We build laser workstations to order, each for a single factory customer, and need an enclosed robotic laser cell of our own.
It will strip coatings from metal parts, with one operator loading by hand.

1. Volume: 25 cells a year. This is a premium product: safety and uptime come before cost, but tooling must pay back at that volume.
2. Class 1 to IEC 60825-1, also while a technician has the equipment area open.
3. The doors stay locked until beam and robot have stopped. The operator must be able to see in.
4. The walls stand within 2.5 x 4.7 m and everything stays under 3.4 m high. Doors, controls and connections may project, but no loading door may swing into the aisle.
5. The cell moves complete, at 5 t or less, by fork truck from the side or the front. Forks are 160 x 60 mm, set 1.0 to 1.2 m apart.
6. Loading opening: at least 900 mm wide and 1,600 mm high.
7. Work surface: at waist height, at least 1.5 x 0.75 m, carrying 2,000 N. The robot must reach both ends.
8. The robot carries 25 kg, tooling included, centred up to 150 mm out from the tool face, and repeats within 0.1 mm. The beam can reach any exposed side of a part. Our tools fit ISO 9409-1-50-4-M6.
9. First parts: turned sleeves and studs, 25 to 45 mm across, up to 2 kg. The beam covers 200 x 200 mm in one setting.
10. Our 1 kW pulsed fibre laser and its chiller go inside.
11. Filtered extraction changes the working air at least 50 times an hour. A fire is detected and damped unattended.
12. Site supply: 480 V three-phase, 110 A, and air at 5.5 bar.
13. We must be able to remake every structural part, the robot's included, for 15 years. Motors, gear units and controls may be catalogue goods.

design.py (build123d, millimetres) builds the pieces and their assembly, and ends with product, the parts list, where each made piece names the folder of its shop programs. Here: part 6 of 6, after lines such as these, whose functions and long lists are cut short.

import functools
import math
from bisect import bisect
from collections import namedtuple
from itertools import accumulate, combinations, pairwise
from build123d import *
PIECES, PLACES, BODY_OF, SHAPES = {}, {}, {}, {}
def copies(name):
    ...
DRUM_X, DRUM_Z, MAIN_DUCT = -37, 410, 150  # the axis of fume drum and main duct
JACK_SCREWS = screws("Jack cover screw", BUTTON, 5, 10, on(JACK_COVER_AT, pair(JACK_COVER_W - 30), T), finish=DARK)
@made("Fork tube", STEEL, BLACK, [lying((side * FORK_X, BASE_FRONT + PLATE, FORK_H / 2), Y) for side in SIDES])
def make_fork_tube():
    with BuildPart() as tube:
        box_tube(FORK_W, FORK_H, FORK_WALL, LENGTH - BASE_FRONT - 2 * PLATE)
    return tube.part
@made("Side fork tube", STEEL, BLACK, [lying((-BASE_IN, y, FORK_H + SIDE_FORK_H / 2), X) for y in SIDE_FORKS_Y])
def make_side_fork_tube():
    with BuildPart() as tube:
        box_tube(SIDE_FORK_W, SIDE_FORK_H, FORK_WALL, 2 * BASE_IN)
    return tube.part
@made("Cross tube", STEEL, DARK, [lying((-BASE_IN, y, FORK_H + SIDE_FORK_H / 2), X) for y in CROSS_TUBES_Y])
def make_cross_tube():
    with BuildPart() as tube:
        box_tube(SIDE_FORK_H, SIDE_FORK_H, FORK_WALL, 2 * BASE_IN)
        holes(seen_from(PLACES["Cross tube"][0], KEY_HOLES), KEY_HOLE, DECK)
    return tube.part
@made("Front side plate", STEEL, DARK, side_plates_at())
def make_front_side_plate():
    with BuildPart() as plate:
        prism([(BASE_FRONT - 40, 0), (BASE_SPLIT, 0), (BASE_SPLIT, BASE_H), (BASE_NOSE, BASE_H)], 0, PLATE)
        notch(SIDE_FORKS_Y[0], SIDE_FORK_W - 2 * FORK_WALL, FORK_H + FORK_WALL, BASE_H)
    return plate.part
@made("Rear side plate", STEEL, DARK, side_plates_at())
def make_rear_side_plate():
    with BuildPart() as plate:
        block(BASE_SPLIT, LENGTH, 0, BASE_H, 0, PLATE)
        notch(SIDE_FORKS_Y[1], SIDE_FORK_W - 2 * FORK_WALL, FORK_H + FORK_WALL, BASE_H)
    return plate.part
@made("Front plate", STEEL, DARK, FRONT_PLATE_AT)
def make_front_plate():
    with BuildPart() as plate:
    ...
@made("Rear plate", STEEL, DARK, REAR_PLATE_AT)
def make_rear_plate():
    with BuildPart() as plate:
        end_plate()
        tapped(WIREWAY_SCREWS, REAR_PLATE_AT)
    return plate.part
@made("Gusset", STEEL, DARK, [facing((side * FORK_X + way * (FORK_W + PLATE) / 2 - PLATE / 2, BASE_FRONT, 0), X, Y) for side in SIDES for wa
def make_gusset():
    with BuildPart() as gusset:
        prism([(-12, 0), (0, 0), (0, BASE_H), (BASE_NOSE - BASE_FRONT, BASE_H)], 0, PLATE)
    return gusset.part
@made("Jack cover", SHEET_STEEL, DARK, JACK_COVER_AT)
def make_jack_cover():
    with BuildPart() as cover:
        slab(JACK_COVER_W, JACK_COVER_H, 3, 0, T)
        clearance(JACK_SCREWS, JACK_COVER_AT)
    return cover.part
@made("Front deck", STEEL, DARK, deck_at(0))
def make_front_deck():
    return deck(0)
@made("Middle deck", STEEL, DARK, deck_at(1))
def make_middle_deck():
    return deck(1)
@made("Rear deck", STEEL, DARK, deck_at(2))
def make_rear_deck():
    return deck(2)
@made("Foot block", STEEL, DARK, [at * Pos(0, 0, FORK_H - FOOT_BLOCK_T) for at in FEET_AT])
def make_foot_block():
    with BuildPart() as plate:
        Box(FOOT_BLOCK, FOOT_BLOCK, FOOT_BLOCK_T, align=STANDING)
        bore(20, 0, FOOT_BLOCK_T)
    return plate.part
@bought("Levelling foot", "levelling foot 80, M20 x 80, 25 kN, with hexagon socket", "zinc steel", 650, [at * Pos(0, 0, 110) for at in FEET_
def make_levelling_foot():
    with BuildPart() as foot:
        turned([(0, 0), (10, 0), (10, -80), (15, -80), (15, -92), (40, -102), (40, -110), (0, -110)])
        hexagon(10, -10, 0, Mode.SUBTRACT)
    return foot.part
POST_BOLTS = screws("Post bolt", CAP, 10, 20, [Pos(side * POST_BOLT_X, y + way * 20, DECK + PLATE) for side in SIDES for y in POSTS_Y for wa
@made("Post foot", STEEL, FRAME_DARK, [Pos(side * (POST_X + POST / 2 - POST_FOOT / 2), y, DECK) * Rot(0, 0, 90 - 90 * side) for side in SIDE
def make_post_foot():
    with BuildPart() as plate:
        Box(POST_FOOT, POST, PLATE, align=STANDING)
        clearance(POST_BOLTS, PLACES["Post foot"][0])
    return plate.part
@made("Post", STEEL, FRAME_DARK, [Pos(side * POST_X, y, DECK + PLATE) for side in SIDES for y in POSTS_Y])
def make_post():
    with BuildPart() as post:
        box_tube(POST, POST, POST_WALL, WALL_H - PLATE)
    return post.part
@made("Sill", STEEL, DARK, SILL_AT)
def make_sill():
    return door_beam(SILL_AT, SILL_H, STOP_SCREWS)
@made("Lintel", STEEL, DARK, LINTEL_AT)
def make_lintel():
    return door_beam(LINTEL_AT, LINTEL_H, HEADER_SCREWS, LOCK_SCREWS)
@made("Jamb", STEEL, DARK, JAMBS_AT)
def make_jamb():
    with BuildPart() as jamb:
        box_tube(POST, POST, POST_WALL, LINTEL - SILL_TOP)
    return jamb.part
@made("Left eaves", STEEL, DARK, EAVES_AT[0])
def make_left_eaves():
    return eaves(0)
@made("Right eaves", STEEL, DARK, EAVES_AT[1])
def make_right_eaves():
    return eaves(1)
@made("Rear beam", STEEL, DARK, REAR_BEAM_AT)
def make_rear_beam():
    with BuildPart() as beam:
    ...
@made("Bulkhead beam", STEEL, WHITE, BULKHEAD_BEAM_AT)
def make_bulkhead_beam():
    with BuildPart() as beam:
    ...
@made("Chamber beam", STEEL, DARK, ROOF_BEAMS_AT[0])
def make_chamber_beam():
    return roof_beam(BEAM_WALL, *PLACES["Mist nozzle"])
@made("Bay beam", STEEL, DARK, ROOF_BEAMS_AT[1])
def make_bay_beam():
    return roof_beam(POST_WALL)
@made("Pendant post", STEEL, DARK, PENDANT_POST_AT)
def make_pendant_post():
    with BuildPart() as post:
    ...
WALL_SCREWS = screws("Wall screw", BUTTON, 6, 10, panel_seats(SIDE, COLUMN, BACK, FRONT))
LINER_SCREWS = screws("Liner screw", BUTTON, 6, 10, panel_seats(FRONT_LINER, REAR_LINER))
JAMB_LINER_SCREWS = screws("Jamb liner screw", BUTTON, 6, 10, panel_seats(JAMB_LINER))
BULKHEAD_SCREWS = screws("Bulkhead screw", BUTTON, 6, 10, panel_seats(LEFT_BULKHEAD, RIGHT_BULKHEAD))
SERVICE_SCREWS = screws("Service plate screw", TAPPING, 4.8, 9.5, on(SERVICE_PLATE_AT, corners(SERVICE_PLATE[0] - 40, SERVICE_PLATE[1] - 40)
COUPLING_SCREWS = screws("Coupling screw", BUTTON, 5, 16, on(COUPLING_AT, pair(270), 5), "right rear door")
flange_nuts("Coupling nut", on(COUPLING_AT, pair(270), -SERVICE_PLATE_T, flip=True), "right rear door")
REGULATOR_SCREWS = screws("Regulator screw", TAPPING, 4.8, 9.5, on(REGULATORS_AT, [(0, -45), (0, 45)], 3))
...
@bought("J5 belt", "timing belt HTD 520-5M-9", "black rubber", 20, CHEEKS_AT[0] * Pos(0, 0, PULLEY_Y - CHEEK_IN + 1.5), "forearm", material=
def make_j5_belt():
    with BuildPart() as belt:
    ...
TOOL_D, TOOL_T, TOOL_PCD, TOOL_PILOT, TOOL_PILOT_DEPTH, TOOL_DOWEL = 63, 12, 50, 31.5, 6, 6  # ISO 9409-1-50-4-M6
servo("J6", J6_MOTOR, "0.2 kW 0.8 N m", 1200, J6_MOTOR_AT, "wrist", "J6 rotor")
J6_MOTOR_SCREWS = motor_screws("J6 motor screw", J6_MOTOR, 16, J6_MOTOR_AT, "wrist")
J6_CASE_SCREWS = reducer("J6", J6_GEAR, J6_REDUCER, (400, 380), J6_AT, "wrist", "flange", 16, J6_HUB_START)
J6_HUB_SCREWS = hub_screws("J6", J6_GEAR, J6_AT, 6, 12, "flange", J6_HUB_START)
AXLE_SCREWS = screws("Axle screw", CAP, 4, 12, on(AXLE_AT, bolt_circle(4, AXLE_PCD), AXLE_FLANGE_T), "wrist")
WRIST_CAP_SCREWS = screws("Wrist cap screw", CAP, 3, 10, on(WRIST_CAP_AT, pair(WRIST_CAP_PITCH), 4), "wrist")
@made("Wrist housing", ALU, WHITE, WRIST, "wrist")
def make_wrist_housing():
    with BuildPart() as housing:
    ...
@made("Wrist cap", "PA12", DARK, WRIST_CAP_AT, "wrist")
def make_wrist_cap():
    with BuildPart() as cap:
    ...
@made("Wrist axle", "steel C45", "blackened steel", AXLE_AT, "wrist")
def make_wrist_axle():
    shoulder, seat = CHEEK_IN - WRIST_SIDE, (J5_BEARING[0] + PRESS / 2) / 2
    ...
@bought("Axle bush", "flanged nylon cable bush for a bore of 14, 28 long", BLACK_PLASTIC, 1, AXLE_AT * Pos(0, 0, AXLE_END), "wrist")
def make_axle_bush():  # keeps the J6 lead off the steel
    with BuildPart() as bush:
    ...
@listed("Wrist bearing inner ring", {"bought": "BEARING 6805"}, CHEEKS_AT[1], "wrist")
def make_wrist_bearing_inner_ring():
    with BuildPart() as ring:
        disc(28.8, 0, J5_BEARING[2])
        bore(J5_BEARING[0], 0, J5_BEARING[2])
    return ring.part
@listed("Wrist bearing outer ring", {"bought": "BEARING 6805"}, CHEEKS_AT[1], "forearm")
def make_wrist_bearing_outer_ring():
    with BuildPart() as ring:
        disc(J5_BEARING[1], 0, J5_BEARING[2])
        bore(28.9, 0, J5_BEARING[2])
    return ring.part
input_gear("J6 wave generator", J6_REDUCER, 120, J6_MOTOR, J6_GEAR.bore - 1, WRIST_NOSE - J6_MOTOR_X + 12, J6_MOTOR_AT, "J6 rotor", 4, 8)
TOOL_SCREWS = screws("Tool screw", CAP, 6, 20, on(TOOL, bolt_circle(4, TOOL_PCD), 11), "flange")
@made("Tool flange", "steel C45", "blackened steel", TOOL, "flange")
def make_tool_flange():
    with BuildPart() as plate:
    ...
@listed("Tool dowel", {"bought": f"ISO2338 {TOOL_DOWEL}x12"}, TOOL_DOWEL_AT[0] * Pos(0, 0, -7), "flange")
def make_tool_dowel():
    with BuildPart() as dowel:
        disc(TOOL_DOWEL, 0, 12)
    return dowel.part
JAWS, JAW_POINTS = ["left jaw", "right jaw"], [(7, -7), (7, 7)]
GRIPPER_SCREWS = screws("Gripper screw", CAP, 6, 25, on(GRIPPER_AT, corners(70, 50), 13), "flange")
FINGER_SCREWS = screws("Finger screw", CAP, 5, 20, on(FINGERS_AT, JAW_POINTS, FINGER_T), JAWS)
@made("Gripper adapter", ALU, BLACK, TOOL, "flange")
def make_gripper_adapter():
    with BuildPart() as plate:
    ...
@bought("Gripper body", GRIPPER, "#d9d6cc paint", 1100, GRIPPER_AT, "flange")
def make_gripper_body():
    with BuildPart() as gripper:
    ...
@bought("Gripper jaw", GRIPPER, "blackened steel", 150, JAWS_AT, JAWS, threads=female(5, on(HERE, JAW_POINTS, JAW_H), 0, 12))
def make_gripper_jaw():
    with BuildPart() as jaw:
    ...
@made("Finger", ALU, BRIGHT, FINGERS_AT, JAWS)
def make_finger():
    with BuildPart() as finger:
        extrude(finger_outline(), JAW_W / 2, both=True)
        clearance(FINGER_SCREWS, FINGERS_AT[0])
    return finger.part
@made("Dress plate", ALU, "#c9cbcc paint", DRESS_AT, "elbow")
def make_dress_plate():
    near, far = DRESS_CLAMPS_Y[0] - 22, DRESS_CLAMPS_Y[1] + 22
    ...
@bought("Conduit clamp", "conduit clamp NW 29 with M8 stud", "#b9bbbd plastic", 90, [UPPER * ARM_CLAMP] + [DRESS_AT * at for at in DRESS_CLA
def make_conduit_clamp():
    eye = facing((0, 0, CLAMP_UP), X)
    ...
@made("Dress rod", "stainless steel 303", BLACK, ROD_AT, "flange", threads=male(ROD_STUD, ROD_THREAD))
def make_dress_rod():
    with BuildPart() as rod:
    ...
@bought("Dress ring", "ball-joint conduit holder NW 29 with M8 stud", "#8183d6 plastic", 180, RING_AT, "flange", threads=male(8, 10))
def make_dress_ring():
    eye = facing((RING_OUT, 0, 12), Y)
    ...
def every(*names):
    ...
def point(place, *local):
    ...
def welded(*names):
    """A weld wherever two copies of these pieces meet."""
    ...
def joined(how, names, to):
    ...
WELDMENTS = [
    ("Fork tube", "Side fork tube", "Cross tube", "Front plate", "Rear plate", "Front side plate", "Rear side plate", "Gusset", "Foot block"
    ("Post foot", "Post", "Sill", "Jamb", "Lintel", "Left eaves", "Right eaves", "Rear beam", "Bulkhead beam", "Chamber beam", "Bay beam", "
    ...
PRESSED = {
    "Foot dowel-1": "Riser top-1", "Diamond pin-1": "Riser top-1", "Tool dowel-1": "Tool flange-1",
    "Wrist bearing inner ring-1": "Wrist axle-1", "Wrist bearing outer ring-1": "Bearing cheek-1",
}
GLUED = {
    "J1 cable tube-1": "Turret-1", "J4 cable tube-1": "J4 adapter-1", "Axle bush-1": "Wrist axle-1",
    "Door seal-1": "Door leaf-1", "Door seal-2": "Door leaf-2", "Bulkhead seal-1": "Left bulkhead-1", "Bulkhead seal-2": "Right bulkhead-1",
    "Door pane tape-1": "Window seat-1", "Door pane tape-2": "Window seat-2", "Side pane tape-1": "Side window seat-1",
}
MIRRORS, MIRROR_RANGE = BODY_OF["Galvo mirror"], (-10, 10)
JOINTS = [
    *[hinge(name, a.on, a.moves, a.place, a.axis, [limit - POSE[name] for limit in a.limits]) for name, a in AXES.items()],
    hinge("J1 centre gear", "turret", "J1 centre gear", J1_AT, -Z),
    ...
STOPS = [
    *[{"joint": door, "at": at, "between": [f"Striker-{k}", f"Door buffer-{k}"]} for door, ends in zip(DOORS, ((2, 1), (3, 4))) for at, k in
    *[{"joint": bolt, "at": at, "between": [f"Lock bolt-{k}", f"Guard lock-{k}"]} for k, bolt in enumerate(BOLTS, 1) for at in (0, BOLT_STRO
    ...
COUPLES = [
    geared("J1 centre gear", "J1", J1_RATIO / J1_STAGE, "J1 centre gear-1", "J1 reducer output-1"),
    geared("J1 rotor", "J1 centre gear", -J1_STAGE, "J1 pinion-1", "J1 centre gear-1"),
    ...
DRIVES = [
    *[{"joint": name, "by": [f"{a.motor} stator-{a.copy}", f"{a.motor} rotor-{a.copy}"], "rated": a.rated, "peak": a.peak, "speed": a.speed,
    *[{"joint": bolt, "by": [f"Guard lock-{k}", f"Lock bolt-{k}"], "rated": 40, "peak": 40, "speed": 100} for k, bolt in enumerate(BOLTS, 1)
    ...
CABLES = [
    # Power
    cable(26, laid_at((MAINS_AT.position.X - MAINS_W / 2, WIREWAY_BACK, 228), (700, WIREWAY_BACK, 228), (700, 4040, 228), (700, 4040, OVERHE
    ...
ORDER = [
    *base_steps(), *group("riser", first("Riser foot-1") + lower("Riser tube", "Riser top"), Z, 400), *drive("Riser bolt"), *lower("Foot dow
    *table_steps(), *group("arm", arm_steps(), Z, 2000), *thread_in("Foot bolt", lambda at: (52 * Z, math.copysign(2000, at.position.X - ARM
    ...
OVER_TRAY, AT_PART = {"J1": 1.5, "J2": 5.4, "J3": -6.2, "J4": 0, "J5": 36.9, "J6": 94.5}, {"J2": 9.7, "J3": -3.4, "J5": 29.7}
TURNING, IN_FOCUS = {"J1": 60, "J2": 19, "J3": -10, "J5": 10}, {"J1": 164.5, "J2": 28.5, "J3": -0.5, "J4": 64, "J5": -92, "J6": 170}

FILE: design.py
SHOW = [
    {"move": OVER_TRAY, "seconds": 0.6},
    {"move": AT_PART, "seconds": 0.5},
    {"move": dict.fromkeys(JAWS, 5), "seconds": 0.3},
    {"move": OVER_TRAY, "seconds": 0.4},
    {"move": TURNING, "seconds": 0.7},
    {"move": IN_FOCUS, "seconds": 1.1},
    {"move": dict.fromkeys(DOORS, DOOR_TRAVEL), "seconds": 0.8},
    {"move": dict.fromkeys(BOLTS, BOLT_STROKE), "seconds": 0.2},
    {"move": {"J6": -20, **dict.fromkeys(MIRRORS, 8)}, "light": True, "seconds": 0.9},
    {"move": dict.fromkeys(BOLTS, 0), "seconds": 0.2},
    {"move": dict.fromkeys(DOORS, 0), "seconds": 0.7},
    {"move": {**TURNING, "J4": 0, "J6": 0, **dict.fromkeys(MIRRORS, 0)}, "seconds": 0.8},
    {"move": OVER_TRAY, "seconds": 0.6},
]

if __name__ == "__main__":
    assembly = Compound(children=[
        *copies("Jack cover screw"),  # Jack cover screw
        *copies("Fork tube"),  # Fork tube
        *copies("Side fork tube"),  # Side fork tube
        *copies("Cross tube"),  # Cross tube
        *copies("Front side plate"),  # Front side plate
        *copies("Rear side plate"),  # Rear side plate
        *copies("Front plate"),  # Front plate
        *copies("Rear plate"),  # Rear plate
        *copies("Gusset"),  # Gusset
        *copies("Jack cover"),  # Jack cover
        *copies("Front deck"),  # Front deck
        *copies("Middle deck"),  # Middle deck
        *copies("Rear deck"),  # Rear deck
        *copies("Foot block"),  # Foot block
        *copies("Levelling foot"),  # Levelling foot
        *copies("Post bolt"),  # Post bolt
        *copies("Post foot"),  # Post foot
        *copies("Post"),  # Post
        *copies("Sill"),  # Sill
        *copies("Lintel"),  # Lintel
        *copies("Jamb"),  # Jamb
        *copies("Left eaves"),  # Left eaves
        *copies("Right eaves"),  # Right eaves
        *copies("Rear beam"),  # Rear beam
        *copies("Bulkhead beam"),  # Bulkhead beam
        *copies("Chamber beam"),  # Chamber beam
        *copies("Bay beam"),  # Bay beam
        *copies("Pendant post"),  # Pendant post
        *copies("Wall screw"),  # Wall screw
        *copies("Liner screw"),  # Liner screw
        *copies("Jamb liner screw"),  # Jamb liner screw
        *copies("Bulkhead screw"),  # Bulkhead screw
        *copies("Service plate screw"),  # Service plate screw
        *copies("Coupling screw"),  # Coupling screw
        *copies("Coupling nut"),  # Coupling nut
        *copies("Regulator screw"),  # Regulator screw
        *copies("Column plate screw"),  # Column plate screw
        *copies("Wireway screw"),  # Wireway screw
        *copies("Mains inlet screw"),  # Mains inlet screw
        *copies("Trunking screw"),  # Trunking screw
        *copies("Sensor screw"),  # Sensor screw
        *copies("Side panel"),  # Side panel
        *copies("Left middle door"),  # Left middle door
        *copies("Right middle door"),  # Right middle door
        *copies("Left rear door"),  # Left rear door
        *copies("Right rear door"),  # Right rear door
        *copies("Left column"),  # Left column
        *copies("Right column"),  # Right column
        *copies("Left back panel"),  # Left back panel
        *copies("Right back panel"),  # Right back panel
        *copies("Front panel"),  # Front panel
        *copies("Front liner"),  # Front liner
        *copies("Rear liner"),  # Rear liner
        *copies("Jamb liner"),  # Jamb liner
        *copies("Liner baffle"),  # Liner baffle
        *copies("Left bulkhead"),  # Left bulkhead
        *copies("Right bulkhead"),  # Right bulkhead
        *copies("Bulkhead seal"),  # Bulkhead seal
        *copies("Service plate"),  # Service plate
        *copies("Water manifold"),  # Water manifold
        *copies("Filter regulator"),  # Filter regulator
        *copies("Column plate"),  # Column plate
        *copies("Wireway"),  # Wireway
        *copies("Mains inlet"),  # Mains inlet
        *copies("Wireway flange"),  # Wireway flange
        *copies("Trunking"),  # Trunking
        *copies("Heat sensor"),  # Heat sensor
        *copies("Power meter"),  # Power meter
        *copies("Mist nozzle"),  # Mist nozzle
        *copies("Cam screw"),  # Cam screw
        *copies("Hinge pin"),  # Hinge pin
        *copies("Left hinge socket"),  # Left hinge socket
        *copies("Right hinge socket"),  # Right hinge socket
        *copies("Latch hook"),  # Latch hook
        *copies("Latch housing"),  # Latch housing
        *copies("Latch insert"),  # Latch insert
        *copies("Latch nut"),  # Latch nut
        *copies("Latch cam"),  # Latch cam
        *copies("Corner screw"),  # Corner screw
        *copies("Header screw"),  # Header screw
        *copies("Trim screw"),  # Trim screw
        *copies("Ceiling screw"),  # Ceiling screw
        *copies("Roof screw"),  # Roof screw
        *copies("Left corner"),  # Left corner
        *copies("Right corner"),  # Right corner
        *copies("Eaves trim"),  # Eaves trim
        *copies("Left header"),  # Left header
        *copies("Right header"),  # Right header
        *copies("Rear header"),  # Rear header
        *copies("Back header"),  # Back header
        *copies("Fascia"),  # Fascia
        *copies("Front roof"),  # Front roof
        *copies("Middle roof"),  # Middle roof
        *copies("Rear roof"),  # Rear roof
        *copies("Front ceiling"),  # Front ceiling
        *copies("Rear ceiling"),  # Rear ceiling
        *copies("Supply grommet"),  # Supply grommet
        *copies("Air grommet"),  # Air grommet
        *copies("Ceiling grommet"),  # Ceiling grommet
        *copies("Bulkhead grommet 42"),  # Bulkhead grommet 42
        *copies("Bulkhead grommet 19"),  # Bulkhead grommet 19
        *copies("Bulkhead grommet 25"),  # Bulkhead grommet 25
        *copies("Bulkhead grommet 11"),  # Bulkhead grommet 11
        *copies("Duct grommet"),  # Duct grommet
        *copies("Lamp screw"),  # Lamp screw
        *copies("Stack light foot"),  # Stack light foot
        *copies("Blue tier"),  # Blue tier
        *copies("Green tier"),  # Green tier
        *copies("Amber tier"),  # Amber tier
        *copies("Red tier"),  # Red tier
        *copies("Beacon foot"),  # Beacon foot
        *copies("Beacon dome"),  # Beacon dome
        *copies("Rail screw"),  # Rail screw
        *copies("Door rail screw"),  # Door rail screw
        *copies("Handle screw"),  # Handle screw
        *copies("Stop screw"),  # Stop screw
        *copies("Lock screw"),  # Lock screw
        *copies("Skin screw"),  # Skin screw
        *copies("Side window screw"),  # Side window screw
        *copies("Door leaf"),  # Door leaf
        *copies("Door carrier"),  # Door carrier
        *copies("Door pane tape"),  # Door pane tape
        *copies("Side pane tape"),  # Side pane tape
        *copies("Window seat"),  # Window seat
        *copies("Door pane"),  # Door pane
        *copies("Door skin"),  # Door skin
        *copies("Side window seat"),  # Side window seat
        *copies("Side pane"),  # Side pane
        *copies("Side window frame"),  # Side window frame
        *copies("Door handle"),  # Door handle
        *copies("Lower wall rail"),  # Lower wall rail
        *copies("Upper wall rail"),  # Upper wall rail
        *copies("Door rail"),  # Door rail
        *copies("Slide middle"),  # Slide middle
        *copies("Handle pad"),  # Handle pad
        *copies("Door seal"),  # Door seal
        *copies("Light baffle"),  # Light baffle
        *copies("Striker"),  # Striker
        *copies("Door stop"),  # Door stop
        *copies("Door buffer"),  # Door buffer
        *copies("Keeper"),  # Keeper
        *copies("Guard lock"),  # Guard lock
        *copies("Lock bolt"),  # Lock bolt
        *copies("Wall joint screw"),  # Wall joint screw
        *copies("Swing beam screw"),  # Swing beam screw
        *copies("Drop tube screw"),  # Drop tube screw
        *copies("Console screw"),  # Console screw
        *copies("Monitor screw"),  # Monitor screw
        *copies("Bracket screw"),  # Bracket screw
        *copies("Shelf screw"),  # Shelf screw
        *copies("Console back screw"),  # Console back screw
        *copies("Pull screw"),  # Pull screw
        *copies("Pull"),  # Pull
        *copies("Wall joint"),  # Wall joint
        *copies("Wall swivel"),  # Wall swivel
        *copies("Swing beam"),  # Swing beam
        *copies("Elbow joint"),  # Elbow joint
        *copies("Elbow swivel"),  # Elbow swivel
        *copies("Drop tube"),  # Drop tube
        *copies("Console plate"),  # Console plate
        *copies("Console case"),  # Console case
        *copies("Console floor bar"),  # Console floor bar
        *copies("Console roof bar"),  # Console roof bar
        *copies("Console grommet"),  # Console grommet
        *copies("Console back"),  # Console back
        *copies("Monitor"),  # Monitor
        *copies("Monitor glass"),  # Monitor glass
        *copies("Reset button"),  # Reset button
        *copies("Mode switch"),  # Mode switch
        *copies("Start button"),  # Start button
        *copies("Stop button"),  # Stop button
        *copies("Door button"),  # Door button
        *copies("Emergency collar"),  # Emergency collar
        *copies("Emergency mushroom"),  # Emergency mushroom
        *copies("Button nut"),  # Button nut
        *copies("Shelf bracket"),  # Shelf bracket
        *copies("Shelf"),  # Shelf
        *copies("Keyboard"),  # Keyboard
        *copies("Mouse"),  # Mouse
        *copies("Table bolt"),  # Table bolt
        *copies("Table beam screw"),  # Table beam screw
        *copies("Grate screw"),  # Grate screw
        *copies("Plenum screw"),  # Plenum screw
        *copies("Hatch screw"),  # Hatch screw
        *copies("Tray screw"),  # Tray screw
        *copies("Saddle screw"),  # Saddle screw
        *copies("Table foot"),  # Table foot
        *copies("Table leg"),  # Table leg
        *copies("Table rail"),  # Table rail
        *copies("Table end rail"),  # Table end rail
        *copies("Slotted beam"),  # Slotted beam
        *copies("Top beam"),  # Top beam
        *copies("Grate"),  # Grate
        *copies("Plenum"),  # Plenum
        *copies("Dust box"),  # Dust box
        *copies("Dust hatch"),  # Dust hatch
        *copies("Drum shell"),  # Drum shell
        *copies("Drum front"),  # Drum front
        *copies("Drum back"),  # Drum back
        *copies("Main duct"),  # Main duct
        *copies("Drum saddle"),  # Drum saddle
        *copies("Right branch"),  # Right branch
        *copies("Left branch"),  # Left branch
        *copies("Damper knob"),  # Damper knob
        *copies("Tray"),  # Tray
        *copies("Tray spacer"),  # Tray spacer
        *copies("Tray knob"),  # Tray knob
        *copies("Brass part"),  # Brass part
        *copies("Black part"),  # Black part
        *copies("Steel part"),  # Steel part
        *copies("Pillar screw"),  # Pillar screw
        *copies("Galvo mount screw"),  # Galvo mount screw
        *copies("Lens screw"),  # Lens screw
        *copies("Collimator screw"),  # Collimator screw
        *copies("Galvo screw"),  # Galvo screw
        *copies("Hanger screw"),  # Hanger screw
        *copies("Driver screw"),  # Driver screw
        *copies("Scanner base"),  # Scanner base
        *copies("Scanner housing"),  # Scanner housing
        *copies("Scanner pillar"),  # Scanner pillar
        *copies("Scanner lid"),  # Scanner lid
        *copies("Hanger tube"),  # Hanger tube
        *copies("Hanger plate"),  # Hanger plate
        *copies("Galvo mount"),  # Galvo mount
        *copies("Galvo"),  # Galvo
        *copies("Galvo mirror"),  # Galvo mirror
        *copies("Scan lens"),  # Scan lens
        *copies("Collimator"),  # Collimator
        *copies("Scanner driver"),  # Scanner driver
        *copies("Extractor bolt"),  # Extractor bolt
        *copies("Laser bolt"),  # Laser bolt
        *copies("Chiller bolt"),  # Chiller bolt
        *copies("Robot controller bolt"),  # Robot controller bolt
        *copies("Mist tank bolt"),  # Mist tank bolt
        *copies("Cabinet bolt"),  # Cabinet bolt
        *copies("Exhaust screw"),  # Exhaust screw
        *copies("Valve screw"),  # Valve screw
        *copies("Earth screw"),  # Earth screw
        *copies("Extractor"),  # Extractor
        *copies("Laser"),  # Laser
        *copies("Chiller"),  # Chiller
        *copies("Robot controller"),  # Robot controller
        *copies("Mist tank"),  # Mist tank
        *copies("Gripper valve"),  # Gripper valve
        *copies("Earth lug"),  # Earth lug
        *copies("Exhaust flange"),  # Exhaust flange
        *copies("Exhaust duct"),  # Exhaust duct
        *copies("Gear plate screw"),  # Gear plate screw
        *copies("Switchgear screw"),  # Switchgear screw
        *copies("Cabinet door screw"),  # Cabinet door screw
        *copies("Board screw"),  # Board screw
        *copies("Cabinet"),  # Cabinet
        *copies("Cabinet door"),  # Cabinet door
        *copies("Gear plate"),  # Gear plate
        *copies("Disconnect"),  # Disconnect
        *copies("Contactor"),  # Contactor
        *copies("Power supply"),  # Power supply
        *copies("PLC"),  # PLC
        *copies("Safety controller"),  # Safety controller
        *copies("Industrial PC"),  # Industrial PC
        *copies("Branch breakers"),  # Branch breakers
        *copies("Earth bar"),  # Earth bar
        *copies("Board spacer"),  # Board spacer
        *copies("Interface board"),  # Interface board
        *copies("Riser bolt"),  # Riser bolt
        *copies("Foot bolt"),  # Foot bolt
        *copies("Connector screw"),  # Connector screw
        *copies("Riser foot"),  # Riser foot
        *copies("Riser tube"),  # Riser tube
        *copies("Riser top"),  # Riser top
        *copies("Foot dowel"),  # Foot dowel
        *copies("Diamond pin"),  # Diamond pin
        *copies("J1 O-ring"),  # J1 O-ring
        *copies("J1 reducer case"),  # J1 reducer case
        *copies("J1 reducer output"),  # J1 reducer output
        *copies("J1 case screw"),  # J1 case screw
        *copies("J1 hub screw"),  # J1 hub screw
        *copies("Foot"),  # Foot
        *copies("Foot connector"),  # Foot connector
        *copies("J1 stator"),  # J1 stator
        *copies("J1 rotor"),  # J1 rotor
        *copies("J1 brake"),  # J1 brake
        *copies("J1 encoder"),  # J1 encoder
        *copies("J2 stator"),  # J2 stator
        *copies("J2 rotor"),  # J2 rotor
        *copies("J2 brake"),  # J2 brake
        *copies("J2 encoder"),  # J2 encoder
        *copies("J1 motor screw"),  # J1 motor screw
        *copies("J2 motor screw"),  # J2 motor screw
        *copies("J2 O-ring"),  # J2 O-ring
        *copies("J2 reducer case"),  # J2 reducer case
        *copies("J2 reducer output"),  # J2 reducer output
        *copies("J2 case screw"),  # J2 case screw
        *copies("Turret"),  # Turret
        *copies("J1 centre gear"),  # J1 centre gear
        *copies("J1 cable tube"),  # J1 cable tube
        *copies("J1 pinion"),  # J1 pinion
        *copies("J1 pinion set screw"),  # J1 pinion set screw
        *copies("J2 input gear"),  # J2 input gear
        *copies("J2 input gear set screw"),  # J2 input gear set screw
        *copies("J3 O-ring"),  # J3 O-ring
        *copies("J3 reducer case"),  # J3 reducer case
        *copies("J3 reducer output"),  # J3 reducer output
        *copies("J3 case screw"),  # J3 case screw
        *copies("J2 hub screw"),  # J2 hub screw
        *copies("J3 hub screw"),  # J3 hub screw
        *copies("Hub cap screw"),  # Hub cap screw
        *copies("Upper arm"),  # Upper arm
        *copies("Hub cap"),  # Hub cap
        *copies("J3 stator"),  # J3 stator
        *copies("J3 rotor"),  # J3 rotor
        *copies("J3 brake"),  # J3 brake
        *copies("J3 encoder"),  # J3 encoder
        *copies("J3 motor screw"),  # J3 motor screw
        *copies("J4 motor screw"),  # J4 motor screw
        *copies("J4 O-ring"),  # J4 O-ring
        *copies("J4 reducer case"),  # J4 reducer case
        *copies("J4 reducer output"),  # J4 reducer output
        *copies("J4 case screw"),  # J4 case screw
        *copies("J4 hub screw"),  # J4 hub screw
        *copies("J3 adapter screw"),  # J3 adapter screw
        *copies("J4 adapter screw"),  # J4 adapter screw
        *copies("Motor cover screw"),  # Motor cover screw
        *copies("Dress plate screw"),  # Dress plate screw
        *copies("Elbow"),  # Elbow
        *copies("J3 adapter"),  # J3 adapter
        *copies("J4 adapter"),  # J4 adapter
        *copies("Motor cover"),  # Motor cover
        *copies("J3 input gear"),  # J3 input gear
        *copies("J3 input gear set screw"),  # J3 input gear set screw
        *copies("J4 wave generator"),  # J4 wave generator
        *copies("J4 pinion set screw"),  # J4 pinion set screw
        *copies("J4 wheel"),  # J4 wheel
        *copies("J4 pinion"),  # J4 pinion
        *copies("J4 ring nut"),  # J4 ring nut
        *copies("J4 cable tube"),  # J4 cable tube
        *copies("Wrist stator"),  # Wrist stator
        *copies("Wrist rotor"),  # Wrist rotor
        *copies("Wrist brake"),  # Wrist brake
        *copies("Wrist encoder"),  # Wrist encoder
        *copies("J5 motor screw"),  # J5 motor screw
        *copies("J5 motor washer"),  # J5 motor washer
        *copies("J5 motor nut"),  # J5 motor nut
        *copies("J5 O-ring"),  # J5 O-ring
        *copies("J5 reducer case"),  # J5 reducer case
        *copies("J5 reducer output"),  # J5 reducer output
        *copies("J5 case screw"),  # J5 case screw
        *copies("J5 hub screw"),  # J5 hub screw
        *copies("Cheek screw"),  # Cheek screw
        *copies("Side cover screw"),  # Side cover screw
        *copies("Forearm"),  # Forearm
        *copies("Drive cheek"),  # Drive cheek
        *copies("Bearing cheek"),  # Bearing cheek
        *copies("Side cover"),  # Side cover
        *copies("J5 wave generator"),  # J5 wave generator
        *copies("J5 motor pulley"),  # J5 motor pulley
        *copies("J5 motor pulley set screw"),  # J5 motor pulley set screw
        *copies("J5 input pulley"),  # J5 input pulley
        *copies("J5 input pulley set screw"),  # J5 input pulley set screw
        *copies("J5 belt"),  # J5 belt
        *copies("J6 stator"),  # J6 stator
        *copies("J6 rotor"),  # J6 rotor
        *copies("J6 brake"),  # J6 brake
        *copies("J6 encoder"),  # J6 encoder
        *copies("J6 motor screw"),  # J6 motor screw
        *copies("J6 O-ring"),  # J6 O-ring
        *copies("J6 reducer case"),  # J6 reducer case
        *copies("J6 reducer output"),  # J6 reducer output
        *copies("J6 case screw"),  # J6 case screw
        *copies("J6 hub screw"),  # J6 hub screw
        *copies("Axle screw"),  # Axle screw
        *copies("Wrist cap screw"),  # Wrist cap screw
        *copies("Wrist housing"),  # Wrist housing
        *copies("Wrist cap"),  # Wrist cap
        *copies("Wrist axle"),  # Wrist axle
        *copies("Axle bush"),  # Axle bush
        *copies("Wrist bearing inner ring"),  # Wrist bearing inner ring
        *copies("Wrist bearing outer ring"),  # Wrist bearing outer ring
        *copies("J6 wave generator"),  # J6 wave generator
        *copies("J6 wave generator set screw"),  # J6 wave generator set screw
        *copies("Tool screw"),  # Tool screw
        *copies("Tool flange"),  # Tool flange
        *copies("Tool dowel"),  # Tool dowel
        *copies("Gripper screw"),  # Gripper screw
        *copies("Finger screw"),  # Finger screw
        *copies("Gripper adapter"),  # Gripper adapter
        *copies("Gripper body"),  # Gripper body
        *copies("Gripper jaw"),  # Gripper jaw
        *copies("Finger"),  # Finger
        *copies("Dress plate"),  # Dress plate
        *copies("Conduit clamp"),  # Conduit clamp
        *copies("Dress rod"),  # Dress rod
        *copies("Dress ring"),  # Dress ring
    ])

    bodies = {"cabin": []}
    for name in PIECES:
        for copy, body in zip(every(name), BODY_OF[name]):
            bodies.setdefault(body, []).append(copy)

    product = {
        "name": "Enclosed robotic laser ablation cell",
        "yearly": 25,
        "pieces": PIECES,
        "bodies": bodies,
        "joins": [
            *[weld for names in WELDMENTS for weld in welded(*names)],
            *[[copy, to, "press"] for copy, to in PRESSED.items()],
            *[[copy, to, "glue"] for copy, to in GLUED.items()],
            *joined("rests", ("Keyboard", "Mouse"), "Shelf-1"),
            *joined("rests", NESTS, "Tray-1"),
        ],
        "joints": JOINTS,
        "stops": STOPS,
        "couples": COUPLES,
        "bends": [["Door seal-1", "Door seal-2"]],
        "drives": DRIVES,
        "tools": [{"on": "Tool flange-1", "at": point(TOOL), "payload_kg": 25}],
        "cables": CABLES,
        "order": ORDER,
        "show": SHOW,
        "carries": [{"on": ["Grate-1"], "newtons": 2000}, {"on": ["Shelf-1"], "newtons": 100}],
        "spec": {
            "grams": 4500e3,
            "volts": 480,
            "flows": [{"of": "air", "bar": 0.03, "in": [DRUM_X + BRANCHES[1][0], BRANCH_Y, TABLE_FRAME - 10], "out": [DRUM_X, EXTRACTOR_FRONT, DRUM_Z], "bore": 85}],  # the fume, under suction
            "mates": [["Tool flange-1", f"PCD {TOOL_PCD}"]],
        },
    }
